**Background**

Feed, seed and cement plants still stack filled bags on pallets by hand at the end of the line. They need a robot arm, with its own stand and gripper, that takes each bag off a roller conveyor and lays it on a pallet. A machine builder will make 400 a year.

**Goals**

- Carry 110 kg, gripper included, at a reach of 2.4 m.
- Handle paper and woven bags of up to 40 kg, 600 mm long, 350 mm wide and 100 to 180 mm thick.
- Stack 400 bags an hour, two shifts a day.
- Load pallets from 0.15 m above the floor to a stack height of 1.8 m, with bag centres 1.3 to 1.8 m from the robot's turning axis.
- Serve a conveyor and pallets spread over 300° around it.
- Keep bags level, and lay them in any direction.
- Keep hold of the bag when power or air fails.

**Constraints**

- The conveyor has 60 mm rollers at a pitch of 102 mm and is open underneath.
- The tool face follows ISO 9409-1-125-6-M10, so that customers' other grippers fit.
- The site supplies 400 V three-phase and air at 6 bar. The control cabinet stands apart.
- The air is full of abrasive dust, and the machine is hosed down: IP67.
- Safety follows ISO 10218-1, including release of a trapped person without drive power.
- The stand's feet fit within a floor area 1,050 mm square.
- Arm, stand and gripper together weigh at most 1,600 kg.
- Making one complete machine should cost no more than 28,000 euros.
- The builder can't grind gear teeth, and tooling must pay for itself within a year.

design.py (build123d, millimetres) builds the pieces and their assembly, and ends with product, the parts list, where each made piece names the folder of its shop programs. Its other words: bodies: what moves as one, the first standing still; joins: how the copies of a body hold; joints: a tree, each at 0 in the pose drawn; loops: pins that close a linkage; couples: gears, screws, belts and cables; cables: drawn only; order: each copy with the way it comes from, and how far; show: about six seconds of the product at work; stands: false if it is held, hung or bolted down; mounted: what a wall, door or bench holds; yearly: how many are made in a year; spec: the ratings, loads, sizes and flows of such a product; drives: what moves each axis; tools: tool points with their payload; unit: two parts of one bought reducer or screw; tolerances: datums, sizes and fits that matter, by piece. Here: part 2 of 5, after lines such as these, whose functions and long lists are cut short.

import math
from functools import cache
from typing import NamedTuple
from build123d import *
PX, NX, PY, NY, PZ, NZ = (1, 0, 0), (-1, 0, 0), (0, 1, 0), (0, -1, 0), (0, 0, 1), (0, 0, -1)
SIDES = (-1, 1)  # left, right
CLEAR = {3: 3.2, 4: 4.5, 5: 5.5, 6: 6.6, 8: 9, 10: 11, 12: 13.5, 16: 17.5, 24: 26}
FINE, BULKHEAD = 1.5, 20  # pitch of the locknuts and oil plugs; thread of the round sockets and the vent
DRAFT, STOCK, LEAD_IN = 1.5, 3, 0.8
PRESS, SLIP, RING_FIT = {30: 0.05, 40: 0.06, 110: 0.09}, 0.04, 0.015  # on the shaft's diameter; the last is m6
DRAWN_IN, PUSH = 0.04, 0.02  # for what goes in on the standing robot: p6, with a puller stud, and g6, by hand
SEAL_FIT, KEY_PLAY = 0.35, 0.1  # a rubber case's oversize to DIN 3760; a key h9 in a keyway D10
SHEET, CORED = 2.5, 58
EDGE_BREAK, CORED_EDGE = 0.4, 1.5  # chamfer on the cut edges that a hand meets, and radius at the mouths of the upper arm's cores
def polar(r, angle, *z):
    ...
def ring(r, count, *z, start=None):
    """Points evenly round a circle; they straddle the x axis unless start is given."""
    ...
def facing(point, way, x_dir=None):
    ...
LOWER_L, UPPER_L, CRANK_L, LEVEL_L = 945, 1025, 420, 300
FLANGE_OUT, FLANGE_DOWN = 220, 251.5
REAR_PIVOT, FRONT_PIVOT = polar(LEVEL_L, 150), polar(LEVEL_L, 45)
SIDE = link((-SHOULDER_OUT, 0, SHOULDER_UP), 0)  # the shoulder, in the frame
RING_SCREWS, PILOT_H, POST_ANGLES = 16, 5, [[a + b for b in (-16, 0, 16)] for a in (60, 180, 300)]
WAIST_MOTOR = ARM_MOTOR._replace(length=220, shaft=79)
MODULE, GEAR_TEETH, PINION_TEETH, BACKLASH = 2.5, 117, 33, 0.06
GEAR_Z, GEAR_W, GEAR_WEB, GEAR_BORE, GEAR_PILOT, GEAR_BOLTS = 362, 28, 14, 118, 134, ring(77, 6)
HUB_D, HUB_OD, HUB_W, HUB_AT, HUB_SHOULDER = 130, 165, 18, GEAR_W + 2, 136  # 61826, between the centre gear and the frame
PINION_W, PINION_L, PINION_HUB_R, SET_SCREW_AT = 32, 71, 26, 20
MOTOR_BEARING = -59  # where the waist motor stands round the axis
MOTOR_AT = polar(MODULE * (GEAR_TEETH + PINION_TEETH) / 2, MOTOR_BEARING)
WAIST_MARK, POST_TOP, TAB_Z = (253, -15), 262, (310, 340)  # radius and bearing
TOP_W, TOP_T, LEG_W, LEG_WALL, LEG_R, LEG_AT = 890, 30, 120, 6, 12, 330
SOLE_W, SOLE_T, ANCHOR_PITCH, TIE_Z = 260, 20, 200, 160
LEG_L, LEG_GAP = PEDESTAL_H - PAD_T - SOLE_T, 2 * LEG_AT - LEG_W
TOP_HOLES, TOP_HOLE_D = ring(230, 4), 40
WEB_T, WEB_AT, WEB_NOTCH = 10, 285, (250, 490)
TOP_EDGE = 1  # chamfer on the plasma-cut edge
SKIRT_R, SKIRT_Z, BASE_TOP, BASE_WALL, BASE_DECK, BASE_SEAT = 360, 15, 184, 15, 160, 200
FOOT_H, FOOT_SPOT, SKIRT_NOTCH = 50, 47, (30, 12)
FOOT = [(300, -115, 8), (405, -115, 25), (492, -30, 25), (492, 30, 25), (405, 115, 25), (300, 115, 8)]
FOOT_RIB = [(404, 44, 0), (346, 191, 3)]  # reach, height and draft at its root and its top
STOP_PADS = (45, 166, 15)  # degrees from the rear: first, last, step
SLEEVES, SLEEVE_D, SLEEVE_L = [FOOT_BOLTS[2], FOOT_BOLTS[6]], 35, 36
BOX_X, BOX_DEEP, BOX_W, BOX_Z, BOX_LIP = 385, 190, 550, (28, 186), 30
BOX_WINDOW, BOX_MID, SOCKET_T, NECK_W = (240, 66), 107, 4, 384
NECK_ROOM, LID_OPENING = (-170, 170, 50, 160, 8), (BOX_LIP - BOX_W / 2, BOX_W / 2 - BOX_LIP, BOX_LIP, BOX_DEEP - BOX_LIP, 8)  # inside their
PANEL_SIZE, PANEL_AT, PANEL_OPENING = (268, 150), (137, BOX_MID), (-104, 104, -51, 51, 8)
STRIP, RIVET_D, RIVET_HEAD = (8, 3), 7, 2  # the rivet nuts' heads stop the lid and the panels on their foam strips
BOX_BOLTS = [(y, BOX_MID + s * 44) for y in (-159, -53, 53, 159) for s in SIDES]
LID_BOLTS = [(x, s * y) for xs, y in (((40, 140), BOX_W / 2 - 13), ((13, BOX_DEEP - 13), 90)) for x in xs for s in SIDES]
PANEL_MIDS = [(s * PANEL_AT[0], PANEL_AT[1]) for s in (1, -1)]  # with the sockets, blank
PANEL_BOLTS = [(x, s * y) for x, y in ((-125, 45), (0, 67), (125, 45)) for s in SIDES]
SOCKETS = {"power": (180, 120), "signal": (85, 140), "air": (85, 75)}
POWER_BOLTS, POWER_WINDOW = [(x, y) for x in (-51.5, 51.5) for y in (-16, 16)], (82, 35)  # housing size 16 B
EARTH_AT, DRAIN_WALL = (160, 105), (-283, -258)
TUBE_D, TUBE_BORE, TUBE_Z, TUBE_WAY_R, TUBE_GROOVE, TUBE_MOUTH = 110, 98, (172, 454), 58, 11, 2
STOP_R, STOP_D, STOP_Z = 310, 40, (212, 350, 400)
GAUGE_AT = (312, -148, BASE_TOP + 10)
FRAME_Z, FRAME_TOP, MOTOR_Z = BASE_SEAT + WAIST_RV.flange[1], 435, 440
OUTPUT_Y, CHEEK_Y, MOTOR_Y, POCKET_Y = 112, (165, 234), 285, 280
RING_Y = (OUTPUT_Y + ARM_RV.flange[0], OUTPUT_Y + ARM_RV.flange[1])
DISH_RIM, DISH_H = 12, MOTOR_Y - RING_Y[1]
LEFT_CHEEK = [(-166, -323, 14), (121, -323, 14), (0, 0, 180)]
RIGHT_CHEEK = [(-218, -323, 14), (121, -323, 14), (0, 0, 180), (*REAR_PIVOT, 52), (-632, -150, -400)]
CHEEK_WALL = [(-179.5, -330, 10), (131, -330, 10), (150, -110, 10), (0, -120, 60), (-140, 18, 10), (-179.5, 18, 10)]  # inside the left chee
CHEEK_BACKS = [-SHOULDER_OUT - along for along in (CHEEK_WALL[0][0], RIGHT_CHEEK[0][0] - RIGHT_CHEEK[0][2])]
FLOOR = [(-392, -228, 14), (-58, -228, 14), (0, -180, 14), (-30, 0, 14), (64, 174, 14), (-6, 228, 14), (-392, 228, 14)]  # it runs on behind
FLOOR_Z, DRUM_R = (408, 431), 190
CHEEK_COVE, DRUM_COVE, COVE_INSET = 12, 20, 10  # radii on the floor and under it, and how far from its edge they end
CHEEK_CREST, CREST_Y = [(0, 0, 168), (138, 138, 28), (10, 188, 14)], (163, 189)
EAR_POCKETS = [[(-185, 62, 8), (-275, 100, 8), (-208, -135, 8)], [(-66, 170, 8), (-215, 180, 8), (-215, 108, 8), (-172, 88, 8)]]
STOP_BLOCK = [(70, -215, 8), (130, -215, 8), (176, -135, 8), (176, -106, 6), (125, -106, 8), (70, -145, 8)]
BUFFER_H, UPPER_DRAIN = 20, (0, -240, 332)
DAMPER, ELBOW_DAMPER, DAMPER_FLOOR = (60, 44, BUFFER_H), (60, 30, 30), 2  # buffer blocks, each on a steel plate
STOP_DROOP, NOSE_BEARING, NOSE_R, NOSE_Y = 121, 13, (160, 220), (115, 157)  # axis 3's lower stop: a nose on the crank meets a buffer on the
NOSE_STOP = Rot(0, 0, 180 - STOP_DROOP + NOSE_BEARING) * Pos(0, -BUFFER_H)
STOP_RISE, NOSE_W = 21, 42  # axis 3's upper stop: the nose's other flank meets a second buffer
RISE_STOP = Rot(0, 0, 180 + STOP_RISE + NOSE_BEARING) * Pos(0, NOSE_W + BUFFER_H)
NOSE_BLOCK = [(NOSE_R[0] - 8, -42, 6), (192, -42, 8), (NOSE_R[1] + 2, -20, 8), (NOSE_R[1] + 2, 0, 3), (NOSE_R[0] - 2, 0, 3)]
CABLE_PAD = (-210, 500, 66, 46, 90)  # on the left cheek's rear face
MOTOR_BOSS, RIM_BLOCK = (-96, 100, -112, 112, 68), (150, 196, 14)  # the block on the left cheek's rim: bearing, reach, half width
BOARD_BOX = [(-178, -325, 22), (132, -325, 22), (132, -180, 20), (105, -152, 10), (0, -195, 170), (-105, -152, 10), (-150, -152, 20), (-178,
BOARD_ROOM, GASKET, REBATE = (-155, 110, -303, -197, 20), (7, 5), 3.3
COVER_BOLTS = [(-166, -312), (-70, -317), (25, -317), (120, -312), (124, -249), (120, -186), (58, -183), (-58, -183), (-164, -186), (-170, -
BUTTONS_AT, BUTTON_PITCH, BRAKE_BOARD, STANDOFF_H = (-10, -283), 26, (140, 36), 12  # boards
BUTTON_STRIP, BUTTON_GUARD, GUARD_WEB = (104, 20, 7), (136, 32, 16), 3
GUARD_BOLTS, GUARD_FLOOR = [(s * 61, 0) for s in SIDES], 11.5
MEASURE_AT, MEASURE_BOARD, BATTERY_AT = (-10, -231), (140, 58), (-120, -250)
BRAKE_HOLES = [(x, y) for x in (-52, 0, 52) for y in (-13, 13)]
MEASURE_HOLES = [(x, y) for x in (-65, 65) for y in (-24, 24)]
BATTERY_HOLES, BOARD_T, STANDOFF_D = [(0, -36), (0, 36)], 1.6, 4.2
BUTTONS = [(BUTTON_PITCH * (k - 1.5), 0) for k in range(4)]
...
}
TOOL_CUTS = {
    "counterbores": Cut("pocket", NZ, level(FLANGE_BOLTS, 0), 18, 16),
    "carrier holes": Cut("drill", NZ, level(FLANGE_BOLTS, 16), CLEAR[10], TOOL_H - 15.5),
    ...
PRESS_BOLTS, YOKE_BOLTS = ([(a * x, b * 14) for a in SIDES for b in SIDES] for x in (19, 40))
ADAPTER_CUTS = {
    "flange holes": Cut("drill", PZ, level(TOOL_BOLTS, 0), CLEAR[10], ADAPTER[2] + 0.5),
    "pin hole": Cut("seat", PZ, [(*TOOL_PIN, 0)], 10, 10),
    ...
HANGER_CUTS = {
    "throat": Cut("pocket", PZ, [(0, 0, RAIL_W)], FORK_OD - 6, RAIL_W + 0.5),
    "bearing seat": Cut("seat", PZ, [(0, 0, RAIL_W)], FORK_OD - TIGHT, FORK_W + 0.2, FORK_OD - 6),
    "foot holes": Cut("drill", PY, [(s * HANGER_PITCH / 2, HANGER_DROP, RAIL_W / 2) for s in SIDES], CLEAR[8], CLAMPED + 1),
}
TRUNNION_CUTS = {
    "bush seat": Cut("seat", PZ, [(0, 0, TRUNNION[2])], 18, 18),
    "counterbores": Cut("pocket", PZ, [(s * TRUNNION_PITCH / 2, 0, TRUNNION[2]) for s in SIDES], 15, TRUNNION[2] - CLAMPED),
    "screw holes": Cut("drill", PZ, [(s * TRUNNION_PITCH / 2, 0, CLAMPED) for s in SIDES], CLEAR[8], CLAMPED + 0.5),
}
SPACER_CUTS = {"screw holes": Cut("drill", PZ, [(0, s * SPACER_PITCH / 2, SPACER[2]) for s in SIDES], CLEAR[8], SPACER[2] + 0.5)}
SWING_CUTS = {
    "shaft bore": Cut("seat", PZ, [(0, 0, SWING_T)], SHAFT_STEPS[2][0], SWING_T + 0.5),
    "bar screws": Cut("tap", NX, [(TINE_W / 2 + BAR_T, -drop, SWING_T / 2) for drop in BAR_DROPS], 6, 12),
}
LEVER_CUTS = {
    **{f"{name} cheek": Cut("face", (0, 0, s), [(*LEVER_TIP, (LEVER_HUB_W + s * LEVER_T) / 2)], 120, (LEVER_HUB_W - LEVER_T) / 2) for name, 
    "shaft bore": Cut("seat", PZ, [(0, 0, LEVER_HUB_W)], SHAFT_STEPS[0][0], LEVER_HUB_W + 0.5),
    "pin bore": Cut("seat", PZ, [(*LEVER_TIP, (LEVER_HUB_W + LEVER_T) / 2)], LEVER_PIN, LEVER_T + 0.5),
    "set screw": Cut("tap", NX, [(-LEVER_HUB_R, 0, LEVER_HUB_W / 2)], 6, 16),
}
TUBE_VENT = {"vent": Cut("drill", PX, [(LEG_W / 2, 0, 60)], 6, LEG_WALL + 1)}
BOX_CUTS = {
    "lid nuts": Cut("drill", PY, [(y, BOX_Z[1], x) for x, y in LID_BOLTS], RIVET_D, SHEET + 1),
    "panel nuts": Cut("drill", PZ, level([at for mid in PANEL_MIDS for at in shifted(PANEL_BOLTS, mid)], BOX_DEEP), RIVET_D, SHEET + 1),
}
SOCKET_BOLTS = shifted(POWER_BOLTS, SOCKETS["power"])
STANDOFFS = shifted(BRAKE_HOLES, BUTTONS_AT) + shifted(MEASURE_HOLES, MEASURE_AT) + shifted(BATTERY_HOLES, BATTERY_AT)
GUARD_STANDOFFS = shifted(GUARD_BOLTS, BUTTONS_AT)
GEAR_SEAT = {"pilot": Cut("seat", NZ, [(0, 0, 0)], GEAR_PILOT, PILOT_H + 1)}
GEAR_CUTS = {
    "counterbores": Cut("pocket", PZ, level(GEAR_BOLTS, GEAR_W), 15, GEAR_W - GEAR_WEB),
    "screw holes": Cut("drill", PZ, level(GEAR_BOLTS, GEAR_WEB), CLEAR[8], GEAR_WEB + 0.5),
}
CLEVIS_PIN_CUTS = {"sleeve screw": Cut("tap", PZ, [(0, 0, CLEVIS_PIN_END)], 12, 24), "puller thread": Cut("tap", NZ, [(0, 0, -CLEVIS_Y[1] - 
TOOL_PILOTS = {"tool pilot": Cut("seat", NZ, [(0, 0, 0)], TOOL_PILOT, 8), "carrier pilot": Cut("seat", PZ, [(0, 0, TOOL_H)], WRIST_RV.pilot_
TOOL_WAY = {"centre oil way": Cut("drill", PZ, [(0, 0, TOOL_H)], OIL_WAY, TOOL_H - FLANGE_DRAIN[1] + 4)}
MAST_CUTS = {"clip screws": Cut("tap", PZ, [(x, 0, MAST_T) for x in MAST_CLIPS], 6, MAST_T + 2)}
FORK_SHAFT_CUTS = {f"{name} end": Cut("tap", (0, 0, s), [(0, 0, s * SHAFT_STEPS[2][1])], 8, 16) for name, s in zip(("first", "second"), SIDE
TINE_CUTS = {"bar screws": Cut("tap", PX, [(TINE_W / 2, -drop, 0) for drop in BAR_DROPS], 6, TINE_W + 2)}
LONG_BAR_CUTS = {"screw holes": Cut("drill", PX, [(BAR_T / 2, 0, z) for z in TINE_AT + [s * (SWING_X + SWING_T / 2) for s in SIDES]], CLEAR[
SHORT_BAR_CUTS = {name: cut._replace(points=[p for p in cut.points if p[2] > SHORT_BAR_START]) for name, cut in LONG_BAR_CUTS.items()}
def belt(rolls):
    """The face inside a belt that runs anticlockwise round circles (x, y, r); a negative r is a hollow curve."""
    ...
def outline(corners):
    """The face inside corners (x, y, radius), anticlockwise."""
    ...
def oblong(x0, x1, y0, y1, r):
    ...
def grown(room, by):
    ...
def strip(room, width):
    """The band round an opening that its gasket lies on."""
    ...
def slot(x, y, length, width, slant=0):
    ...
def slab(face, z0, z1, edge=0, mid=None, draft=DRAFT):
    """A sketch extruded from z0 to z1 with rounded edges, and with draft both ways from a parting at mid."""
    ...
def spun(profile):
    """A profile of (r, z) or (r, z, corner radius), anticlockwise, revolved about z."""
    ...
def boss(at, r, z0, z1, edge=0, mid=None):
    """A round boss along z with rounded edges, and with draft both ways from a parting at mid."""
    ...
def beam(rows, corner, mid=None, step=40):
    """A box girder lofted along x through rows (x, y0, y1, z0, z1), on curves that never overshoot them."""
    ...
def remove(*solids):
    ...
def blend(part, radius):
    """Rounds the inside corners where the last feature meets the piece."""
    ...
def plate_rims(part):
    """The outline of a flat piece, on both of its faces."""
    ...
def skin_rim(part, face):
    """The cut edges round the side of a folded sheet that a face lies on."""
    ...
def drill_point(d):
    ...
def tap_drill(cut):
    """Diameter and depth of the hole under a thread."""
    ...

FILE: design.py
def machine(cuts):
    """Takes the machined features out of the piece that is being built."""
    shapes = []
    for cut in cuts.values():
        r, deep = cut.d / 2, -cut.depth
        mouth = [(r, -cut.sunk), (r + cut.sunk + 1, 1), (0, 1)] if cut.sunk else [(r, 1), (0, 1)]
        if cut.kind == "face":
            profile = [(0, 0), (r, 0), (r, cut.depth), (0, cut.depth)]
        elif cut.kind == "seat":
            profile = [(0, deep), (r, deep), (r, -LEAD_IN), (r + LEAD_IN, 0), (0, 0)]
        elif cut.kind == "lead-in":
            profile = [(0, deep), (r, deep), (r - deep, 0), (0, 0)]
        elif cut.kind == "spigot":
            profile = [(r, deep), (cut.other / 2, deep), (cut.other / 2, 0), (r - LEAD_IN, 0), (r, -LEAD_IN)]
        elif cut.kind == "drill":
            profile = [(0, deep - drill_point(cut.d)), (r, deep), *mouth]
        elif cut.kind == "tap":
            core, drilled = tap_drill(cut)
            profile = [(0, -drilled - drill_point(core)), (core / 2, -drilled), (core / 2, deep), (r, deep), *mouth]
        else:
            profile = [(0, deep), (r, deep), (r, 0), (0, 0)]
        shapes += [facing(point, cut.way) * spun(profile) for point in cut.points]
    remove(*shapes)


def holes(points, d):
    """Round holes in the sketch that is being drawn."""
    with Locations(*points):
        Circle(d / 2, mode=Mode.SUBTRACT)


def stepped(start, steps, bore=0, edge=LEAD_IN):
    """The profile of a turned piece from z = start through steps (diameter, to z), with both ends chamfered."""
    side, z = [], start
    for d, to in steps:
        side, z = side + [(d / 2, z), (d / 2, to)], to
    (r0, z0), (r1, z1) = side[0], side[-1]
    return [(bore / 2, z0), (r0 - edge, z0), (r0, z0 + edge), *side[1:-1], (r1, z1 - edge), (r1 - edge, z1), (bore / 2, z1)]


def pressed(d):
    return d + PRESS[d]


def turned(profile):
    """A piece that is one revolve of (r, z) points."""
    with BuildPart() as part:
        with BuildSketch(Plane.XZ):
            Polygon(*profile, align=None)
        revolve(axis=Axis.Z)
    return part.part


def gear_face(teeth):
    """Involute teeth of 20 degrees, the first one on the x axis."""
    pitch_r, pressure = MODULE * teeth / 2, math.radians(20)
    base_r, root_r, tip_r = pitch_r * math.cos(pressure), pitch_r - 1.25 * MODULE, pitch_r + MODULE

    def half(r):
        roll = math.acos(min(base_r / r, 1))
        return math.degrees((math.pi * MODULE / 2 - BACKLASH) / (2 * pitch_r) + math.tan(pressure) - pressure - math.tan(roll) + roll)

    radii, edges, step = [root_r + (tip_r - root_r) * k / 4 for k in range(5)], [], 360 / teeth
    for a in (k * step for k in range(teeth)):
        edges += [Edge.make_spline([Vector(polar(r, a - half(r))) for r in radii]),
                  Edge.make_three_point_arc(*(polar(tip_r, a + s * half(tip_r)) for s in (-1, 0, 1))),
                  Edge.make_spline([Vector(polar(r, a + half(r))) for r in radii[::-1]]),
                  Edge.make_three_point_arc(*(polar(root_r, a + b) for b in (half(root_r), step / 2, step - half(root_r))))]
    return Face(Wire(edges))


def keyway_top(d, width):
    """How far a hub's keyway reaches from the axis, to DIN 6885."""
    return d / 2 + (2.8 if width == 6 else 3.3)


def keyway(d, width, z0, z1):
    remove(slab(oblong(0, keyway_top(d, width), -width / 2, width / 2, 0), z0, z1))


ALONG_X, ALONG_Y = Plane.YZ.location, Plane.ZX.location  # for sketches of (y, z) and of (z, x)


# ---- Castings: each as it leaves the foundry, then machined
def box_face_room(stock=0):
    """What lies behind the neck's face."""
    return slab(oblong(BOX_X + stock, BOX_X + 60, -200, 200, 0), 0, 200)


@cache
def base_body():
    with BuildPart() as part:
        add(spun([(0, SKIRT_Z), (SKIRT_R, SKIRT_Z), (SKIRT_R - 12, BASE_TOP, 10), (176, BASE_TOP, 6), (172, BASE_SEAT + STOCK), (0, BASE_SEAT + STOCK)]))
        with PolarLocations(0, 4, 45):  # flats behind the foot bolts
            remove(Plane.XZ * slab(outline([(334, 40, 0), (420, 40, 0), (420, 220, 0), (327, 220, 0)]), -100, 100))
            add(slab(outline(FOOT), SKIRT_Z, FOOT_H, 5, SKIRT_Z))
            blend(part, 6)
            add(slab(slot(400, 0, 190, 84, 90), -STOCK, SKIRT_Z, 0, SKIRT_Z, 5))
            for s in SIDES:
                rib = [Pos(0, s * 103, z) * oblong(300 + lean, x, lean - 11, 11 - lean, 6).outer_wire() for x, z, lean in FOOT_RIB]
                add(Solid.make_loft(rib, ruled=True))
        with Locations(*[Rot(0, 0, s * a) for s in SIDES for a in range(*STOP_PADS)]):  # pads for extra waist stops
            add(slab(oblong(228, 322, -20, 20, 5), BASE_TOP - 2, BASE_TOP + 9, 2, BASE_TOP - 2, 8))
        add(slab(oblong(250, BOX_X + STOCK + 5, -NECK_W / 2, NECK_W / 2, 14), SKIRT_Z, BASE_TOP + 2, 6, SKIRT_Z))  # neck for the connector box
        blend(part, 3)
        remove(box_face_room(STOCK))
        add(slab(oblong(268, 345, -48, 48, 10), BASE_TOP, 262, 5, BASE_TOP))  # waist stop
        blend(part, 8)
        add(Pos(*GAUGE_AT[:2]) * slab(oblong(-28, 28, -28, 28, 6), BASE_TOP, GAUGE_AT[2] + STOCK, 0, BASE_TOP, 8))
        add(Pos(*polar(*WAIST_MARK)) * slab(oblong(-15, 15, -15, 15, 7), BASE_TOP - 2, POST_TOP, 2, BASE_TOP - 2))  # mastering post
        remove(slab(oblong(-400, -281, -54, 54, 14), 90, 210, 8, 210))  # niche for the oil drain
    return part.part


@cache
def base_room():
    """The hollow under the deck, with its ribs, and the cable window"""
    with BuildPart() as part:
        inside = SKIRT_R - BASE_WALL
        add(spun([(0, -20), (inside + 2, -20), (inside - 11, BASE_DECK + 5, 10), (162, BASE_DECK + 5), (156, BASE_DECK - STOCK), (46, BASE_DECK - STOCK), (46, 230), (0, 230)]))
        with PolarLocations(0, 4, 45):
            remove(slab(oblong(312, 420, -130, 130, 0), -30, 200))
        add([slab(oblong(250, BOX_X - 29, -170, 170, 20), -20, BASE_DECK + 5), slab(oblong(288, 325, -28, 28, 10), BASE_DECK, 240, 6)])
        with PolarLocations(0, 6, 30):
            remove(Plane.XZ * slab(outline([(165, 150, 0), (360, 60, 0), (360, 180, 0), (165, 180, 0)]), -7, 7))
        remove(slab(oblong(-400, DRAIN_WALL[1], -68, 68, 24), 74, 200))
        add(slab(oblong(-SKIRT_NOTCH[0] / 2, SKIRT_NOTCH[0] / 2, -380, 380, 6), SKIRT_Z - 10, SKIRT_Z + SKIRT_NOTCH[1], 3, SKIRT_Z, 8))  # notches in the skirt
        add(ALONG_X * slab(oblong(-BOX_WINDOW[0] / 2, BOX_WINDOW[0] / 2, BOX_MID - BOX_WINDOW[1] / 2, BOX_MID + BOX_WINDOW[1] / 2, 20), 250, 440))
    return part.part


def make_base():
    with BuildPart() as part:
        add(base_body())
        remove(base_room())
        remove(box_face_room(), ALONG_X * slab(strip(NECK_ROOM, GASKET[0]), BOX_X - REBATE, BOX_X + 1))  # milled face and gasket groove
        machine(BASE_CUTS)
    return part.part


def gear_room():
    """With the boss under its roof for the centre gear's bearing"""
    r, mouth, floor = HUB_OD / 2 - STOCK, GEAR_Z + HUB_AT - STOCK, GEAR_Z + HUB_AT + HUB_W - STOCK
    return spun([(0, 280), (186, 280), (186, FRAME_Z + 22), (168, FRAME_Z + 22), (168, 402, 10), (96, 402, 4), (95, mouth), (r, mouth), (r, floor),
                 (r - 3.5, floor), (r - 3.5, floor + 6, 2), (TUBE_WAY_R, floor + 6), (TUBE_WAY_R, 460), (0, 460)])


def floor_coves():
    """The blends that carry the cheeks into the floor, and the floor into the drum over the waist reducer."""
    under, top = FLOOR_Z
    with BuildPart() as part:
        add(slab(oblong(-500, 300, -300, 300, 0), under, top))
        add([slab(oblong(-450, CHEEK_BACKS[0], -260, -CHEEK_WALL_Y, 8), under + 5, top + 2 * CHEEK_COVE), slab(oblong(-450, CHEEK_BACKS[1], CHEEK_Y[0], 260, 9), under + 5, top + 2 * CHEEK_COVE)])
        blend(part, CHEEK_COVE)
        add(boss((0, 0), DRUM_R, under - 2 * DRUM_COVE, top - 5))
        blend(part, DRUM_COVE)
        add(slab(Face(outline(FLOOR).outer_wire().offset_2d(-COVE_INSET)), under - DRUM_COVE, top + CHEEK_COVE), mode=Mode.INTERSECT)
    return part.part


@cache
def frame_casting():  # the draft of its core boxes is left out
    inner, outer = CHEEK_Y
    with BuildPart() as part:
        add(spun([(0, FRAME_Z - STOCK), (232, FRAME_Z - STOCK), (232, 348, 8), (192, 352, 10), (DRUM_R, 422, 12), (82, 422, 4), (80, FRAME_TOP, 3), (0, FRAME_TOP)]))
        add(Pos(*MOTOR_AT) * Rot(0, 0, MOTOR_BEARING) * slab(oblong(*MOTOR_BOSS), 322, MOTOR_Z + STOCK, 6))
        blend(part, 5)
        add(slab(outline(FLOOR), *FLOOR_Z, 5))
        add(floor_coves())
        add(slab(outline([(-350, -52, 20), (-110, -150, 20), (-110, 150, 20), (-350, 52, 20)]), 378, 415, 10))  # brace under it
        add(slab(oblong(-408, -268, -46, 46, 14), STOP_Z[1] - STOCK, 425, 6))  # nose for the stop pin
        add(slab(oblong(-404, -366, -42, 42, 8), 415, 474, 5))
        add(boss(FRAME_CUTS["oil filler"].points[0][:2], 20, 410, FRAME_TOP + 10, 3))
        blend(part, 6)
        add(ALONG_Y * boss((UPPER_DRAIN[2], 0), 17, UPPER_DRAIN[1], -200, 2))
        add(Rot(0, 0, WAIST_MARK[1]) * slab(oblong(215, WAIST_MARK[0] + 16, -16, 16, 7), *TAB_Z, 3))  # mastering tab
        with Locations(SIDE):
            add(slab(belt(LEFT_CHEEK), -outer, -inner, 9))
            add(slab(belt(RIGHT_CHEEK), inner, outer, 9))
            add(slab(outline(CHEEK_WALL), -inner - 22, -CHEEK_WALL_Y, 8))
            for s in SIDES:
                add(slab(belt(CHEEK_CREST), *sorted(s * y for y in CREST_Y), 5))
                blend(part, 3)
            add(Rot(0, 0, RIM_BLOCK[0]) * slab(oblong(165, RIM_BLOCK[1], -RIM_BLOCK[2], RIM_BLOCK[2], 4), -CREST_Y[1], -inner - 1, 2))
            add(slab(outline(STOP_BLOCK), -inner - 20, -70, 4))
            nose_block = slab(outline(NOSE_BLOCK), NOSE_Y[0], CREST_Y[1] - 6, 2)
            add([NOSE_STOP * nose_block, RISE_STOP * nose_block.mirror(Plane.XZ)])
            add(slab(outline(BOARD_BOX), -POCKET_Y - STOCK, -outer + 15))
            add(boss(REAR_PIVOT, 44, outer - 10, REAR_FACE + STOCK))
            remove(boss((0, 0), 138, -300, 300), boss((0, 0), 157, -inner + 2, inner - 2))
            remove(*[boss((0, 0), 167, *sorted((s * (RING_Y[0] + STOCK), s * 300))) for s in SIDES])
            remove(slab(oblong(*BOARD_ROOM), -300, -200))
            remove(slab(belt(CHEEK_ROOM), -222, -160, 8), boss(BOARD_WAY, BOARD_WAY_R, -200, -100))
            remove(boss((118, -158), 19, -170, -92, 8), boss(REAR_PIVOT, EYE_D / 2 - STOCK, REAR_FACE - PIN_SEAT + STOCK, 300), slab(belt(CHEEK_RECESS), outer - 20, 300, 8))
            remove(slab(slot(*CHEEK_WINDOW), 100, 300), boss(CHEEK_CREST[1][:2], SLING_HOLE / 2, -300, 300))
            remove(*[slab(outline(pocket), inner - 20, inner + 36, 6) for pocket in EAR_POCKETS])
        add(ALONG_X * slab(slot(*CABLE_PAD), -90, -76, 3))
        remove(gear_room())
        remove(boss(MOTOR_AT, 50, 350, 460), boss(MOTOR_AT, 78, 337, 404, 10))
        remove(boss((-STOP_R, 0), KNOCK_OUT / 2, 300, 460), boss((-368, 0), 22, 300, 412, 8))
    return part.part


def make_frame():
    with BuildPart() as part:
        add(frame_casting())
        with Locations(SIDE):  # the board cover's milled face and gasket rebate
            remove(slab(grown(BOARD_ROOM, 60), -300, -POCKET_Y), slab(grown(BOARD_ROOM, GASKET[0]), -300, REBATE - POCKET_Y))
        machine(FRAME_CUTS)
    return part.part


@cache
def motor_flange_casting():
    top = DISH_H + STOCK
    return spun([(122, -STOCK), (165.5, -STOCK), (165, DISH_RIM + STOCK), (139, DISH_RIM + STOCK), (134, top, 6), (53, top), (52, 20), (121, 20, 3)])


def make_motor_flange():
    with BuildPart() as part:
        add(motor_flange_casting())
        machine(DISH_CUTS)
    return part.part


@cache
def lower_arm_body():
    with BuildPart() as part:
        add(beam(LOWER_ROWS, 16, LOWER_MID))
        remove(spun([(0, -160), (162, -160), (155, -OUTPUT_Y + 5, 5), (0, -OUTPUT_Y + 5)]))  # room for the reducer
        add(boss((0, 0), 150, -OUTPUT_Y + 3, HUB_GAP[0] + 2, 5, LOWER_MID))
        add(boss((0, 0), 128, -OUTPUT_Y - STOCK, LOWER_MID, 0, LOWER_MID))
        add(boss((0, 0), 104, LOWER_MID, SUPPORT_Y + STOCK, 8, LOWER_MID))
        blend(part, 8)
        add(Rot(0, 0, -132) * slab(oblong(16, 50, -188, -130, 8), -106, -78, 4, LOWER_MID))  # backward stop
        add(boss((LOWER_L, 0), 62, -ELBOW_Y[1] - STOCK, ELBOW_Y[1] + STOCK, 9, LOWER_MID))
        for x0, x1, top, z0, z1 in LOWER_LUGS:
            add(ALONG_Y * slab(oblong(z0, z1, x0, x1, 7), 40, top, 3))
            blend(part, 6)
        for pad in ELBOW_PADS:
            add(pad * ALONG_Y * slab(oblong(-19, 19, -34, 34, 6), -50, 0, 2))
    return part.part


@cache
def lower_arm_room():
    with BuildPart() as part:
        add(beam(LOWER_ROOM, 10))
        add(ALONG_Y * slab(oblong(*HUB_GAP, -220, HUB_GAP_END, 30), -170, 170))
        add(ALONG_Y * slab(oblong(-ELBOW_Y[0], ELBOW_Y[0], 790, 1080, 30), -120, 120))
        add(ALONG_Y * slab(oblong(-50, 50, 655, 860, 42), 20, 120))
        add(slab(outline(LOWER_WINDOW), -175, 155))
        add([boss((LOWER_L, 0), CORED / 2, -175, 175), boss((0, 0), 35, -140, -60), boss((0, 0), SUPPORT_THROAT / 2, 0, 90)])
    return part.part


def make_lower_arm():
    with BuildPart() as part:
        add(lower_arm_body())
        remove(lower_arm_room())
        machine(LOWER_CUTS)
    return part.part


def clevis_gap(pin, x0, x1, y0, y1):
    """The room in a fork, with a pad on each cheek for a thrust washer."""
    pads = [boss((pin, 0), CLEVIS_PAD_R, *sorted((s * (CLEVIS_Y[0] - STOCK), s * CLEVIS_Y[1]))) for s in SIDES]
    return (ALONG_Y * slab(oblong(-CLEVIS_CORED, CLEVIS_CORED, x0, x1, 14), y0, y1)).cut(*pads)


@cache
def crank_casting():
    with BuildPart() as part:
        add(slab(belt(CRANK_WEB), CRANK_Y, OUTPUT_Y - 3, 5, CRANK_MID))
        add(beam(CRANK_ROWS, 10, step=18))
        remove(spun([(0, 20), (CRANK_RECESS + 48, 20), (CRANK_RECESS + 6, CRANK_Y, 20), (0, CRANK_Y)]))  # room for the screws and the lower arm's hub
        add(boss((0, 0), 128, CRANK_MID, OUTPUT_Y + STOCK, 0, CRANK_MID))
        add(boss((0, 0), SUPPORT_D / 2 + 5, SUPPORT_Y - SUPPORT_W - STOCK, CRANK_MID, 0, CRANK_MID))
        add(boss((CRANK_L, 0), 46, -CLEVIS_Y[1] - STOCK, CLEVIS_Y[1] + STOCK, 9))
        add(Rot(0, 0, NOSE_BEARING) * slab(oblong(*NOSE_R, -1, NOSE_W + 1, 6), CRANK_MID, NOSE_Y[1] + STOCK, 0, CRANK_MID))
        remove(clevis_gap(CRANK_L, 300, 520, -120, 140), beam(CRANK_ROOM, 11, step=16))
        remove(spun([(0, 30), (38, 30), (35, CRANK_MID), (37, 125), (0, 125)]))
    return part.part


def make_crank():
    with BuildPart() as part:
        add(crank_casting())
        machine(CRANK_CUTS)
    return part.part

@cache
def upper_arm_body():
    with BuildPart() as part:
        add(beam(UPPER_ROWS, 16, 0))
        add(beam(TAIL_ROWS, 9, 0, 30))
        blend(part, 8)
        add(slab(belt([(0, 0, 56), (70, 42, 12), (-95, 40, 14)]), -76, 76, 6, 0))
        add(boss((0, 0), 59, -LUG_Y[1] - STOCK, LUG_Y[1] + STOCK, 7, 0))
        add(boss((-CRANK_L, 0), 56, -CLEVIS_Y[1] - STOCK, CLEVIS_Y[1] + STOCK, 9, 0))
        blend(part, 8)
        add(boss((UPPER_L, 0), 57, -HUB_Y - STOCK, HUB_Y + STOCK, 7, 0))
        blend(part, 8)
        add([boss(at, 19, -71, 71, 4, 0) for at in UPPER_BOSSES])
        x, top, _ = UPPER_CUTS["buffer"].points[0]
        add(ALONG_Y * slab(oblong(-26, 26, x - 34, x + 34, 6), 45, top, 2))
        for *flute, floor in TAIL_FLUTES:
            hollow = slab(slot(*flute), floor, 84, 3, 84, 10)
            remove(hollow, hollow.mirror(Plane.XY))
    return part.part


@cache
def upper_arm_room():
    with BuildPart() as part:
        add(beam(UPPER_ROOM, 9))
        add(ALONG_Y * slab(oblong(-51, 51, -118, 105, 22), -100, 70))  # open between the elbow lugs
        remove(*[boss((0, 0), 42, *sorted((s * (LUG_Y[0] - LUG_FLOOR), s * 70)), 6) for s in SIDES])
        add(ALONG_Y * slab(oblong(-30, 30, -185, -85, 24), 80, 230))
        add(ALONG_Y * slab(oblong(-30, 30, 745, 850, 20), 40, 140))
        add(ALONG_Y * slab(oblong(-26, 26, 940, 1130, 22), -100, 100))
        remove(boss((UPPER_L, 0), BARREL_D / 2, -HUB_Y, HUB_Y, 0, 0))  # the hub runs through, and bears the locknut's force
        add([slab(slot(*window), -100, 100) for window in UPPER_WINDOWS])
    return part.part


def tail_gap():
    return clevis_gap(-CRANK_L, -520, -315, -100, 100)


@cache
def upper_arm_casting():
    with BuildPart() as part:
        add(upper_arm_body())
        remove(upper_arm_room(), tail_gap())
        fillet(part.edges(Select.NEW), CORED_EDGE)
    return part.part


def make_upper_arm():
    with BuildPart() as part:
        add(upper_arm_casting())
        machine(UPPER_CUTS)
    return part.part


@cache
def elbow_plate_casting():
    with BuildPart() as part:
        add(slab(belt([(0, 0, 36), (*FRONT_PIVOT, 30), (*REAR_PIVOT, 30)]), PLATE_MID - 15, PLATE_MID + 15, 0, PLATE_MID))
        window = slab(outline(PLATE_WINDOW), PLATE_MID, PLATE_MID + 16, 0, PLATE_MID + 16)
        remove(window, window.mirror(Plane.XY.offset(PLATE_MID)))
        fillet(part.faces().filter_by(Plane.XY).edges(), 8)
        add(boss((0, 0), 58, PLATE_Y[0] - STOCK, PLATE_Y[1] + STOCK, 8, PLATE_MID))
        blend(part, 10)
        add(boss(REAR_PIVOT, 45, 189, REAR_FACE + STOCK, 5, PLATE_MID))
        blend(part, 4)
        add(boss(FRONT_PIVOT, 45, FRONT_FACES[1] - STOCK, 236, 5, PLATE_MID))
        blend(part, 4)
    return part.part


def elbow_plate_cores():
    return [boss((0, 0), CORED / 2, PLATE_Y[0] - 30, PLATE_Y[1] + 30, 0, PLATE_MID)]


def make_elbow_plate():
    with BuildPart() as part:
        add(elbow_plate_casting())
        remove(*elbow_plate_cores())
        machine(PLATE_CUTS)
    return part.part


def eye_cores(length):
    return [boss((x, 0), EYE_THROAT / 2, -25, EYE_T + 25) for x in (0, length)]


@cache
def drive_rod_casting():
    mid, half = EYE_T / 2, [(0, 46, 8), (100, 24, 150), (LOWER_L - 100, 24, 150), (LOWER_L, 46, 8)]
    with BuildPart() as part:
        add(slab(outline([(x, -y, r) for x, y, r in half] + half[::-1]), 4, EYE_T - 4, 6, mid))
        add([boss((x, 0), 52, -STOCK, EYE_T + STOCK, 3.5, mid) for x in (0, LOWER_L)])
        blend(part, 3)
    return part.part


def make_drive_rod():
    with BuildPart() as part:
        add(drive_rod_casting())
        remove(*eye_cores(LOWER_L))
        machine(DRIVE_ROD_CUTS)
    return part.part


def bowed(start, end_half, half, corner):
    """The outline of the rear rod's shank, from start to as far short of the other eye."""
    rise = BOW * start / BOW_AT
    left = [(BOW_AT, BOW + half, 150), (start, rise + end_half, corner), (start, rise - end_half, corner), (BOW_AT + 10, BOW - half, 120)]
    return outline(left + [(LOWER_L - x, y, r) for x, y, r in left[::-1]])


@cache
def rear_rod_casting():
    with BuildPart() as part:
        add(slab(bowed(0, 38, 28, 7), 11, 41, 4, REAR_ROD_MID))
        flute = slab(bowed(58, 23, 17, 8), 35, 42, 2, 42, 15)
        remove(flute, flute.mirror(Plane.XY.offset(REAR_ROD_MID)))
        add([boss((x, 0), 46, -STOCK, EYE_T + STOCK, 5, REAR_ROD_MID) for x in (0, LOWER_L)])
        blend(part, 5)
    return part.part


def make_rear_rod():
    with BuildPart() as part:
        add(rear_rod_casting())
        remove(*eye_cores(LOWER_L))
        machine(REAR_ROD_CUTS)
    return part.part


@cache
def front_rod_casting():
    mid, half = EYE_T / 2, [(-10, 42, 16), (115, 19, 200), (LEVEL_L, 19, 600), (UPPER_L - 115, 19, 200), (UPPER_L + 10, 42, 16)]
    below, above = ([(x, FRONT_SET * max(0, min(x / LEVEL_L, (UPPER_L - x) / (UPPER_L - LEVEL_L))) + s * y, r) for x, y, r in half] for s in SIDES)
    with BuildPart() as part:
        add(slab(outline(below + above[::-1]), 5, EYE_T - 5, 13, mid))
        add([boss((x, 0), 45, -STOCK, EYE_T + STOCK, 6, mid) for x in (0, UPPER_L)])
        blend(part, 4)
    return part.part


def make_front_rod():
    with BuildPart() as part:
        add(front_rod_casting())
        remove(*eye_cores(UPPER_L))
        machine(FRONT_ROD_CUTS)
    return part.part


@cache
def wrist_housing_casting():  # the draft of its core boxes is left out
    inner, outer = EAR_Y
    with BuildPart() as part:
        add(slab(belt(LEFT_EAR), -outer + 3, -inner, 7))
        add(slab(belt(RIGHT_EAR), inner + 14, outer - 1, 7))
        remove(slab(outline(EAR_FLUTE), -outer - 10, -outer + 11, 4))
        remove(ALONG_Y * boss((0, FLANGE_OUT), 79, -170, 100))  # room for the motor
        add(ALONG_Y * slab(belt([(0, FLANGE_OUT, DECK_R), (-80, 120, 24), (80, 120, 24)]), WRIST_SEAT + 3, WRIST_DECK - 9, 6))
        blend(part, 8)
        add(ALONG_Y * boss((0, FLANGE_OUT), 102, WRIST_SEAT - STOCK, WRIST_SEAT + 10))
        add(ALONG_Y * boss((0, FLANGE_OUT), 76, WRIST_DECK - 16, WRIST_DECK + STOCK))
        add(slab(belt([(48, -92, 11), (125, -136, 11)]), -inner - 10, inner + 24))  # web between the ears
        add([boss((0, 0), 56, *sorted((s * inner, s * (outer + STOCK))), 6) for s in SIDES])
        blend(part, 5)
        add(boss(FRONT_PIVOT, 40, inner + 12, FRONT_FACES[0] + STOCK, 3))
        add([boss(at, 11, inner + 10, inner + 20, 2) for at in LUG_HOLES])
        add(ALONG_X * slab(oblong(MAST_BOLTS[0] - 18, MAST_BOLTS[1] + 18, MAST_Y - 14, MAST_Y + 14, 8), 240, MAST_X))
        remove(ALONG_Y * boss((0, FLANGE_OUT), 43, -180, -100), boss((0, 0), CORED / 2, -130, 130))
    return part.part


def make_wrist_housing():
    with BuildPart() as part:
        add(wrist_housing_casting())
        machine(HOUSING_CUTS)
    return part.part


# ---- Pedestal
def make_pedestal_top():
    with BuildPart() as part:
        with BuildSketch():
            RectangleRounded(TOP_W, TOP_W, 35)
            holes(TOP_HOLES, TOP_HOLE_D)  # under the base, for the screws that hold it on the router
        extrude(amount=TOP_T)
        chamfer(plate_rims(part), TOP_EDGE)
        machine(TOP_CUTS)
        machine(TOP_MOUTHS)
        chamfer(part.faces().sort_by(Axis.Z)[-1].edges().filter_by(GeomType.CIRCLE).group_by(SortBy.RADIUS)[-1], EDGE_BREAK)  # the foot pads' rims
    return part.part


def square_tube(length):
    with BuildPart() as part:
        with BuildSketch():
            RectangleRounded(LEG_W, LEG_W, LEG_R)
            RectangleRounded(LEG_W - 2 * LEG_WALL, LEG_W - 2 * LEG_WALL, LEG_R - LEG_WALL, mode=Mode.SUBTRACT)
        extrude(amount=length)
        machine(TUBE_VENT)
    return part.part


def make_pedestal_leg():
    return square_tube(LEG_L)


def make_pedestal_tie():
    return square_tube(LEG_GAP)


def make_pedestal_web():
    half, (notch, deep) = LEG_GAP / 2, WEB_NOTCH
    with BuildPart() as part:
        with BuildSketch():
            add(outline([(-half, TIE_Z, 0), (half, TIE_Z, 0), (half, LEG_L, 0), (notch, LEG_L, 0), (0, LEG_L - deep, 40), (-notch, LEG_L, 0), (-half, LEG_L, 0)]))
        extrude(amount=WEB_T)
        chamfer([edge for edge in plate_rims(part) if abs((edge @ 0.5).X) < notch], EDGE_BREAK)  # the other edges lie against the legs and the top
    return part.part


def make_pedestal_sole():
    with BuildPart() as part:
        with BuildSketch():
            RectangleRounded(SOLE_W, SOLE_W, 20)
            with GridLocations(ANCHOR_PITCH, ANCHOR_PITCH, 2, 2):
                Circle(11, mode=Mode.SUBTRACT)  # for M20 floor anchors
        extrude(amount=SOLE_T)
    return part.part


def sleeve_profile():
    return stepped(0, [(SLEEVE_D - 0.15, SLEEVE_L)], CLEAR[24])


def make_guide_sleeve():
    return turned(sleeve_profile())


# ---- Connector box: x across, y up, z back from the base
def channel(x0, x1, web, tips):
    """The section of a sheet with both edges folded the same way."""
    t, inside = SHEET, web + math.copysign(SHEET, tips - web)
    corners = [(x0, web, 2 * t), (x1, web, 2 * t), (x1, tips, 0), (x1 - t, tips, 0), (x1 - t, inside, t), (x0 + t, inside, t), (x0 + t, tips, 0), (x0, tips, 0)]
    return outline(corners if tips > web else corners[::-1])


def make_connector_box():
    """Front, top rim and rear; it is seam-welded into the tray."""
    half, (low, high) = BOX_W / 2 - SHEET, BOX_Z
    with BuildPart() as part:
        with BuildSketch(Plane.ZY):
            add(channel(0, BOX_DEEP, high, low + SHEET))
        extrude(amount=half, both=True)
        fillet(part.edges().filter_by(Axis.Z).group_by(Axis.Y)[0], SHEET)
        with BuildSketch():
            with Locations((0, BOX_MID)):
                RectangleRounded(*(size - 10 for size in BOX_WINDOW), 15)  # its rim keeps the entry grommet in the base
            with Locations(*BOX_BOLTS):
                Circle(CLEAR[8] / 2)
            with Locations(EARTH_AT):
                Circle(CLEAR[6] / 2)
        extrude(amount=SHEET, mode=Mode.SUBTRACT)
        with BuildSketch(Plane.XY.offset(BOX_DEEP)):
            with Locations(*PANEL_MIDS):
                add(oblong(*PANEL_OPENING))
        extrude(amount=-SHEET, mode=Mode.SUBTRACT)
        with BuildSketch(Plane.XZ.offset(-high)):
            add(oblong(*LID_OPENING))
        extrude(amount=SHEET, mode=Mode.SUBTRACT)
        machine(BOX_CUTS)
    return part.part


def make_box_tray():
    """Floor and both ends."""
    with BuildPart() as part:
        with BuildSketch():
            add(channel(-BOX_W / 2, BOX_W / 2, *BOX_Z))
        extrude(amount=BOX_DEEP)
        fillet(part.edges().filter_by(Axis.X).group_by(Axis.Y)[-1], 2 * SHEET)
        chamfer(skin_rim(part, part.faces().sort_by(Axis.Y)[0]), EDGE_BREAK)  # the inner edges lie in the seam
    return part.part


def make_connector_panel():
    with BuildPart() as part:
        with BuildSketch():
            with Locations(PANEL_AT):
                RectangleRounded(*PANEL_SIZE, 4)
            holes(shifted(PANEL_BOLTS, PANEL_AT), CLEAR[6])
            holes([SOCKETS["signal"], SOCKETS["air"]], BULKHEAD + 0.5)
            holes(SOCKET_BOLTS, CLEAR[4])
            with Locations(SOCKETS["power"]):
                RectangleRounded(*POWER_WINDOW, 2, mode=Mode.SUBTRACT)
        extrude(amount=SHEET)
    return part.part


def make_blank_panel():
    with BuildPart() as part:
        with BuildSketch():
            RectangleRounded(*PANEL_SIZE, 4)
            holes(PANEL_BOLTS, CLEAR[6])
        extrude(amount=SHEET)
    return part.part


def make_box_lid():
    half, back = BOX_W / 2 + 12, BOX_DEEP + 16
    with BuildPart() as part:
        with BuildSketch():
            add(outline([(20, -half, 10), (back - 22, -half, 10), (back, 35 - half, 10), (back, half, 6), (20, half, 10), (-22, half - 55, 10), (-22, 55 - half, 10)]))
            holes(LID_BOLTS, CLEAR[6])
        extrude(amount=SHEET)
        chamfer(plate_rims(part), EDGE_BREAK)
    return part.part


def make_gauge_cover():
    with BuildPart() as part:
        with BuildSketch():
            RectangleRounded(52, 52, 5)
            holes([(0, 0)], CLEAR[6])
        extrude(amount=SHEET)
    return part.part


# ---- Waist drive
def tube_profile():
    return stepped(0, [(pressed(TUBE_D), TUBE_GROOVE - 2), (TUBE_D - 4.8, TUBE_GROOVE + 2), (pressed(TUBE_D), TUBE_Z[1] - TUBE_Z[0])], TUBE_BORE)


def make_cable_tube():
    with BuildPart() as part:
        add(spun(tube_profile()))
        chamfer(part.edges().filter_by(GeomType.CIRCLE).group_by(SortBy.RADIUS)[0], TUBE_MOUTH)
    return part.part


def gear_hub_profile():
    return stepped(0, [(HUB_SHOULDER, HUB_AT), (HUB_D + RING_FIT, HUB_AT + HUB_W)])


def make_centre_gear():  # it and the pinion are finish-hobbed after quenching and tempering, in place of grinding hard flanks
    with BuildPart() as part:
        extrude(gear_face(GEAR_TEETH), GEAR_W, PZ)
        add(spun(gear_hub_profile()))
        remove(boss((0, 0), GEAR_BORE / 2, 0, HUB_AT + HUB_W))
        machine(GEAR_SEAT)
        machine(GEAR_CUTS)
    return part.part


def make_waist_pinion():
    with BuildPart() as part:
        extrude(gear_face(PINION_TEETH), PINION_W, PZ)
        add(boss((0, 0), PINION_HUB_R, PINION_W, PINION_L))
        remove(boss((0, 0), WAIST_MOTOR.shaft_d / 2, 0, PINION_L))
        keyway(WAIST_MOTOR.shaft_d, WAIST_MOTOR.key, 0, PINION_L)
    return part.part


def stop_pin_profile():
    return stepped(STOP_Z[0], [(pressed(STOP_D), STOP_Z[2])])


def make_stop_pin():
    return turned(stop_pin_profile())


# ---- Board pocket
def make_board_cover():
    with BuildPart() as part:
        with BuildSketch():
            add(outline(BOARD_BOX))
            holes(COVER_BOLTS, CLEAR[5])
            holes(STANDOFFS + GUARD_STANDOFFS, STANDOFF_D)
            holes(shifted(BUTTONS, BUTTONS_AT), 10)
            holes([SERVICE_AT], BULKHEAD + 0.5)
        extrude(amount=SHEET)
        chamfer(plate_rims(part), EDGE_BREAK)
    return part.part


def make_button_guard():
    """Each brake release key lies at the bottom of a well of its own, which takes only a fingertip (ISO 10218-1)."""
    (length, width, height), (strip_l, strip_w, strip_h) = BUTTON_GUARD, BUTTON_STRIP
    with BuildPart() as part:
        with BuildSketch():
            RectangleRounded(length, width, 8)
        extrude(amount=height)
        fillet(part.edges().group_by(Axis.Z)[-1], 1.5)
        with BuildSketch():
            RectangleRounded(strip_l + 1, strip_w + 2, 3)
        extrude(amount=strip_h + 1.5, mode=Mode.SUBTRACT)
        with BuildSketch():
            with Locations(*BUTTONS):
                RectangleRounded(BUTTON_PITCH - GUARD_WEB, strip_w + 2, 3)
        extrude(amount=height, mode=Mode.SUBTRACT)
        for d, z0, z1 in ((STANDOFF_D + 0.8, 0, STANDOFF_H - SHEET), (CLEAR[3] + 0.4, 0, height), (7, GUARD_FLOOR, height)):
            remove(*[boss(at, d / 2, z0, z1) for at in GUARD_BOLTS])
    return part.part


def bare_board(size, mounting):
    with BuildPart() as part:
        with BuildSketch():
            Rectangle(*size)
            holes(mounting, CLEAR[3])
        extrude(amount=BOARD_T)
    return part.part


def make_brake_release_board():
    return bare_board(BRAKE_BOARD, BRAKE_HOLES)


def make_measuring_board():
    return bare_board(MEASURE_BOARD, MEASURE_HOLES)


# ---- Shafts and pins, along z from the arm's middle plane
def nut_end(d, start, nut):
    """Steps for the relief and the thread of a locknut that bears at start."""
    return [(d, start - 4), (d - 2.4, start - 0.5), (d, start + nut + 1)]


def bored(profile, screw):
    """A solid profile, drilled through and counterbored from its last end."""
    d, head, floor = screw
    return turned(profile[1:-1] + [(head / 2, profile[-1][1]), (head / 2, floor), (CLEAR[d] / 2, floor), (CLEAR[d] / 2, profile[0][1])])


def ramped(profile, length):
    """A profile whose step up to the seal's track is a cone, which opens the lip as the shaft goes in."""
    return [(r, z + length * (r == TRACK_D / 2 > before)) for (r, z), (before, _) in zip(profile, profile[-1:] + profile)]


def stub_profile(*beyond):
    steps = [(MAIN_D + DRAWN_IN, LUG_Y[1] + 1), (TRACK_D, ELBOW_CUP - CAGE_ROOM), *nut_end(MAIN_D, ELBOW_CUP + MAIN_W, MAIN_NUT), *beyond]
    return ramped(stepped(LUG_Y[0], steps), 7)


def make_elbow_stub():
    return bored(stub_profile(), STUB_SCREW)


def elbow_shaft_profile():
    """One nut sets the elbow's bearings, the other the plate's."""
    return stub_profile(*nut_end(PLATE_D, PLATE_CUPS[1] + MAIN_W, PLATE_NUT))


def make_elbow_shaft():
    return bored(elbow_shaft_profile(), STUB_SCREW)


def wrist_shaft_profile():
    """From right to left. It is drawn into the hub; the right nut clamps cone, seal ring and hub against the collar, and the left one sets the bearings."""
    (_, seat), (relief_d, relief), (_, end) = left = nut_end(MAIN_D, WRIST_CUP + MAIN_W, MAIN_NUT)
    right = [(MAIN_D, -relief), (relief_d, -seat), (MAIN_D - PUSH, 2 - HUB_Y), (MAIN_D + DRAWN_IN, HUB_Y), (NOSE_D, HUB_Y + 1)]
    return ramped(stepped(-end, [*right, (TRACK_D, WRIST_CUP - CAGE_ROOM), *left]), 4)


def make_wrist_shaft():
    return turned(wrist_shaft_profile())


def seal_ring_profile():
    return ramped(stepped(HUB_Y, [(NOSE_D, HUB_Y + 1), (TRACK_D, WRIST_CUP - CAGE_ROOM), (NOSE_D, WRIST_CUP)], MAIN_D + SLIP, 0.3), 4)


def make_seal_ring():
    return turned(seal_ring_profile())


def spacer_profile():
    return stepped(ELBOW_STEP, [(TRACK_D, PLATE_CUPS[0] - MAIN_W)], PLATE_D + SLIP, 2)


def make_seal_spacer():
    return turned(spacer_profile())


def thrust_profile():
    return stepped(0, [(THRUST_D, THRUST_T)], CLEVIS_PIN_D + 0.3, 0.5)


def make_thrust_washer():
    return turned(thrust_profile())


def rod_pin_profile():
    seat = EYE_GAP + EYE_LIP
    return stepped(-PIN_GRIP, [(pressed(EYE_D), 0), (CLEVIS_PIN_D, seat), *nut_end(EYE_D, seat + EYE_W, EYE_NUT)])


def make_rod_pin():
    return bored(rod_pin_profile(), PIN_SCREW)


def clevis_pin_profile():
    head_d, head = CLEVIS_HEAD
    return stepped(-CLEVIS_Y[1] - head, [(head_d, -CLEVIS_Y[1]), (CLEVIS_PIN_D + DRAWN_IN, -EYE_W / 2), (EYE_D, CLEVIS_PIN_END)])


def make_clevis_pin():
    with BuildPart() as part:
        add(spun(clevis_pin_profile()))
        machine(CLEVIS_PIN_CUTS)
    return part.part


def clevis_sleeve_profile():
    return stepped(EYE_W / 2, [(CLEVIS_PIN_D - SLIP, CLEVIS_Y[1])])


def make_clevis_sleeve():
    return turned(clevis_sleeve_profile()[1:-1] + [(d / 2, z) for d, *ends in SLEEVE_BORES for z in ends])


# ---- Wrist
def tool_flange_profile():
    return stepped(0, [(2 * TOOL_R, TOOL_H)])


def make_tool_flange():
    with BuildPart() as part:
        add(spun(tool_flange_profile()))
        machine(TOOL_PILOTS)
        machine(TOOL_WAY)
        machine(TOOL_CUTS)
    return part.part


def make_hose_mast():
    with BuildPart() as part:
        with BuildSketch():
            add(oblong(*MAST_ENDS, -MAST_W / 2, MAST_W / 2, 6))
            holes([(x, 0) for x in MAST_BOLTS], CLEAR[8])
        extrude(amount=MAST_T)
        chamfer(plate_rims(part), EDGE_BREAK)
        machine(MAST_CUTS)
    return part.part


# ---- Gripper
def make_adapter_plate():
    with BuildPart() as part:
        with BuildSketch():
            Rectangle(*ADAPTER[:2])
        extrude(amount=-ADAPTER[2])
        add(spun(stepped(-2, [(ADAPTER_PILOT, PILOT_H)])))
        machine(ADAPTER_CUTS)
    return part.part


def block(size, cuts):
    with BuildPart() as part:
        with BuildSketch():
            Rectangle(*size[:2])
        extrude(amount=size[2])
        machine(cuts)
    return part.part


def make_rail_spacer():
    return block(SPACER, SPACER_CUTS)


def make_trunnion_block():
    return block(TRUNNION, TRUNNION_CUTS)


def rail_section():
    """Outline and voids of the 30 x 60 profile with six slots."""
    w, h, points = RAIL_W / 2, RAIL_H / 2, []
    for corner, out, middles in (((-w, -h), (0, -1), [(0, -h)]), ((w, -h), (1, 0), [(w, -w), (w, w)]), ((w, h), (0, 1), [(0, h)]), ((-w, h), (-1, 0), [(-w, w), (-w, -w)])):
        points.append(corner)
        for x, y in middles:
            points += [(x - out[1] * a - out[0] * b, y + out[0] * a - out[1] * b) for a, b in [(-a, b) for a, b in SLOT] + SLOT[::-1]]
    voids = [shifted(ring(3.4, 16), (0, s * w)) for s in SIDES] + [[(12, -4), (12, 4), (5, 8), (-5, 8), (-12, 4), (-12, -4), (-5, -8), (5, -8)]]
    return points, voids


def make_gripper_rail():
    points, voids = rail_section()
    with BuildPart() as part:
        with BuildSketch(Plane.XY.offset(-RAIL_L / 2)):
            Polygon(*points, align=None)
            for void in voids:
                Polygon(*void, align=None, mode=Mode.SUBTRACT)
        extrude(amount=RAIL_L)
    return part.part


def hanger_face():
    half, foot = HANGER_L / 2, HANGER_DROP - CLAMPED
    return outline([(half, HANGER_DROP, 0), (-half, HANGER_DROP, 0), (-half, foot, 4), (-44, foot, 12), (-30, -36, 26), (30, -36, 26), (44, foot, 12), (half, foot, 4)])


def make_bearing_block():
    with BuildPart() as part:
        extrude(hanger_face(), RAIL_W, PZ)
        machine(HANGER_CUTS)
    return part.part


def fork_shaft_profile():
    half = stepped(0, [(d + fit, to) for fit, (d, to) in zip((-SLIP, RING_FIT, -SLIP), SHAFT_STEPS)])[3:]
    return [(r, -z) for r, z in half[::-1]] + half


def key_seats():
    """Middle, floor, width and straight length of each key seat of the fork shaft; the outer ones run out at its ends."""
    return [(z, d / 2 + 3 - height, width, length) for z, d, (width, height, length) in
            ((0, SHAFT_STEPS[0][0], KEYS["lever"]), *((s * (SWING_X + SWING_T / 2), SHAFT_STEPS[2][0], KEYS["arm"]) for s in SIDES))]


def make_fork_shaft():
    with BuildPart() as part:
        add(spun(fork_shaft_profile()))
        remove(*[ALONG_X * slab(slot(0, z, length + width, width, 90), floor, 20) for z, floor, width, length in key_seats()])
        machine(FORK_SHAFT_CUTS)
    return part.part


def swing_arm_face():
    inside = TINE_W / 2 + BAR_T
    return belt([(0, 0, 36), (inside - 25, -72, -25), (inside + 5, -226, 5), (inside + 17, -223, 8), (32, -50, 24)])


def make_swing_arm():
    with BuildPart() as part:
        extrude(swing_arm_face(), SWING_T, PZ)
        machine(SWING_CUTS)
        keyway(SHAFT_STEPS[2][0], KEYS["arm"][0], 0, SWING_T)
    return part.part


def lever_face():
    return belt([(0, 0, LEVER_HUB_R), (*LEVER_TIP, 16)])


def make_fork_lever():
    with BuildPart() as part:
        extrude(lever_face(), LEVER_HUB_W, PZ)
        machine(LEVER_CUTS)
        keyway(SHAFT_STEPS[0][0], KEYS["lever"][0], 0, LEVER_HUB_W)
    return part.part


def make_tine():
    h = TINE_W / 2
    with BuildPart() as part:
        with BuildSketch(Plane.XY.offset(-h)):
            add(outline([(h, -TINE_TOP, 0), (-h, -TINE_TOP, 0), (-h, h - TINE_DROP, TINE_BEND - h), (-TINE_REACH, h - TINE_DROP, 0),
                         (-TINE_REACH, -h - TINE_DROP, 0), (h, -h - TINE_DROP, TINE_BEND + h)]))
        extrude(amount=TINE_W)
        machine(TINE_CUTS)
    return part.part

def tine_bar(start, cuts):
    with BuildPart() as part:
        with BuildSketch(Plane.XY.offset(start)):
            Rectangle(BAR_T, BAR_W)
        extrude(amount=BAR_END - start)
        machine(cuts)
    return part.part


def make_long_tine_bar():
    return tine_bar(-BAR_END, LONG_BAR_CUTS)


def make_short_tine_bar():
    return tine_bar(SHORT_BAR_START, SHORT_BAR_CUTS)


def make_bag_guide():
    with BuildPart() as part:
        with BuildSketch():
            with Locations((0, -GUIDE[1] / 5)):
                RectangleRounded(*GUIDE, 8)
            holes([(x, 0) for x in TINE_AT[2:-2]], CLEAR[6])
        extrude(amount=SHEET)
    return part.part


def make_press_plate():
    half, t = PRESS_PLATE[1] / 2, PRESS_T
    section = [(-half, -t, 2 * t), (half, -t, 2 * t), (half, PRESS_LIP, 0), (half - t, PRESS_LIP, 0), (half - t, 0, t), (t - half, 0, t), (t - half, PRESS_LIP, 0), (-half, PRESS_LIP, 0)]
    with BuildPart() as part:
        with BuildSketch(Plane.YZ):
            add(outline(section))
        extrude(amount=PRESS_PLATE[0] / 2, both=True)
        fillet(part.edges().filter_by(Axis.Y).group_by(Axis.Z)[-1], PRESS_CORNER)
        chamfer([edge for face in part.faces().sort_by(SortBy.AREA)[-2:] for edge in skin_rim(part, face)], EDGE_BREAK)
        remove(*[boss(at, CLEAR[6] / 2, -t, 0) for at in YOKE_BOLTS])
    return part.part


# ---- Bought parts
@cache
def cap_screw(d, length):
    """ISO 4762"""
    head, key = {3: (5.5, 2.5), 4: (7, 3), 5: (8.5, 4), 6: (10, 5), 8: (13, 6), 10: (16, 8), 12: (18, 10), 16: (24, 14)}[d]
    with BuildPart() as part:
        add(spun(stepped(-length, [(d, 0), (head, d)], edge=d / 12)))
        with BuildSketch(Plane.XY.offset(d)):
            RegularPolygon(key / 2, 6, major_radius=False)
        extrude(amount=-0.55 * d, mode=Mode.SUBTRACT)
    return part.part


def hex_head(d, length, flats, height):
    with BuildPart() as part:
        with BuildSketch():
            RegularPolygon(flats / 2, 6, major_radius=False)
        extrude(amount=height)
        add(boss((0, 0), d / 2, -length, 0))
    return part.part


@cache
def hex_nut(d, flats, height):
    with BuildPart() as part:
        with BuildSketch():
            RegularPolygon(flats / 2, 6, major_radius=False)
            holes([(0, 0)], d)
        extrude(amount=height)
    return part.part


def set_screw(d, length):
    """ISO 4026; also a sunk plug."""
    with BuildPart() as part:
        add(spun(stepped(-length, [(d, 0)], edge=d / 12)))
        with BuildSketch():
            RegularPolygon(d / 4, 6, major_radius=False)
        extrude(amount=-0.4 * d, mode=Mode.SUBTRACT)
    return part.part


def make_rivet_nut():
    """Closed at its end; the bulge behind the sheet is left out"""
    r = RIVET_D / 2 + 0.02
    return turned([(0, -19), (r, -19), (r, 0), (5, 0), (5, RIVET_HEAD), (2.5, RIVET_HEAD), (2.5, -15), (0, -15)])


def make_standoff():
    """Blind, so that the cover stays tight."""
    r = STANDOFF_D / 2 + 0.03
    return turned([(0, 0), (r, 0), (r, STANDOFF_H), (1.5, STANDOFF_H), (1.5, 4), (0, 4)])


def make_hose_nipple():
    with BuildPart() as part:
        add([hex_head(16, 10, 19, 8), boss((0, 0), 8, 8, 28, 1)])
        remove(boss((0, 0), 4, -10, 28))
    return part.part


@cache
def washer(bore, outside, height):
    """A plain ring on z = 0: washers, seals, bushes, sleeves and bearing rings."""
    return turned([(bore / 2, 0), (outside / 2, 0), (outside / 2, height), (bore / 2, height)])


@cache
def o_ring(bore, cord):
    with BuildPart() as part:
        Torus((bore + cord) / 2, cord / 2)
    return part.part


@cache
def locknut(d, outside, height):
    """GUK, turned by a pin socket from its end; its nylon locking ring is left out"""
    with BuildPart() as part:
        add(spun([(d / 2, 0), (outside / 2 - 3, 0), (outside / 2, 2.5), (outside / 2, height), (d / 2, height)]))
        with PolarLocations(outside / 2, 4):
            Box(5, 6, 3 * height, mode=Mode.SUBTRACT)
    return part.part


def taper_cone(d, outside):
    race = (d + outside) / 4 + 0.5
    return turned([(d / 2, 0), (race, 0), (race + 5, MAIN_W), (d / 2, MAIN_W)])


def taper_cup(d, outside):
    race = (d + outside) / 4 + 0.55
    return turned([(race, 0), (outside / 2, 0), (outside / 2, 16), (race + 4, 16)])


def bearing_ring(d, race, width):
    return turned([(d / 2, 0), (race, 0), (race + 3, width / 2), (race, width), (d / 2, width)])


def make_circlip():
    with BuildPart() as part:
        with BuildSketch():
            Circle(CLIP_D / 2 - 0.1)
            holes([(0, 0)], 55)
            with Locations((CLIP_D / 2, 0)):
                Rectangle(20, 12, mode=Mode.SUBTRACT)
        extrude(amount=CLIP_T)
    return part.part


def end_cap(d, rings=()):
    """A rubber-cased sealing cap, closed toward +z, with stiffening beads."""
    beads = [point for r in rings for point in ((r + 4, CAP_T), (r + 2, CAP_T - 2.5), (r - 2, CAP_T - 2.5), (r - 4, CAP_T))]
    floor = CAP_T - (4 if rings else 2)
    return turned([(0, floor), (d / 2 - 2, floor), (d / 2 - 2, 0), ((d + SEAL_FIT) / 2, 0), ((d + SEAL_FIT) / 2, CAP_T), *beads, (0, CAP_T)])


def parallel_key(width, height, length):
    with BuildPart() as part:
        with BuildSketch(Plane.YZ):
            Rectangle(width, length - 0.1)
        extrude(amount=height)
    return part.part


def make_buffer():
    with BuildPart() as part:
        add(spun([(0, 0), (20, 0), (20, BUFFER_H, 4), (0, BUFFER_H)]))
        add(boss((0, 0), 4, -10, 0))
    return part.part


@cache
def damper(length, width, height):
    with BuildPart() as part:
        add(slab(oblong(-length / 2, length / 2, -width / 2, width / 2, 5), 0, height, 2, 0))
        remove(boss((0, 0), CLEAR[6] / 2, 0, height), boss((0, 0), 6.5, DAMPER_FLOOR, height))
    return part.part


def make_eye_bolt():
    """DIN 580 M16"""
    with BuildPart() as part:
        add(spun(stepped(-26, [(16, 0), (35, 10)])))
        with Locations(Plane.XZ.location * Pos(0, 33)):
            Torus(24.5, 7)
    return part.part
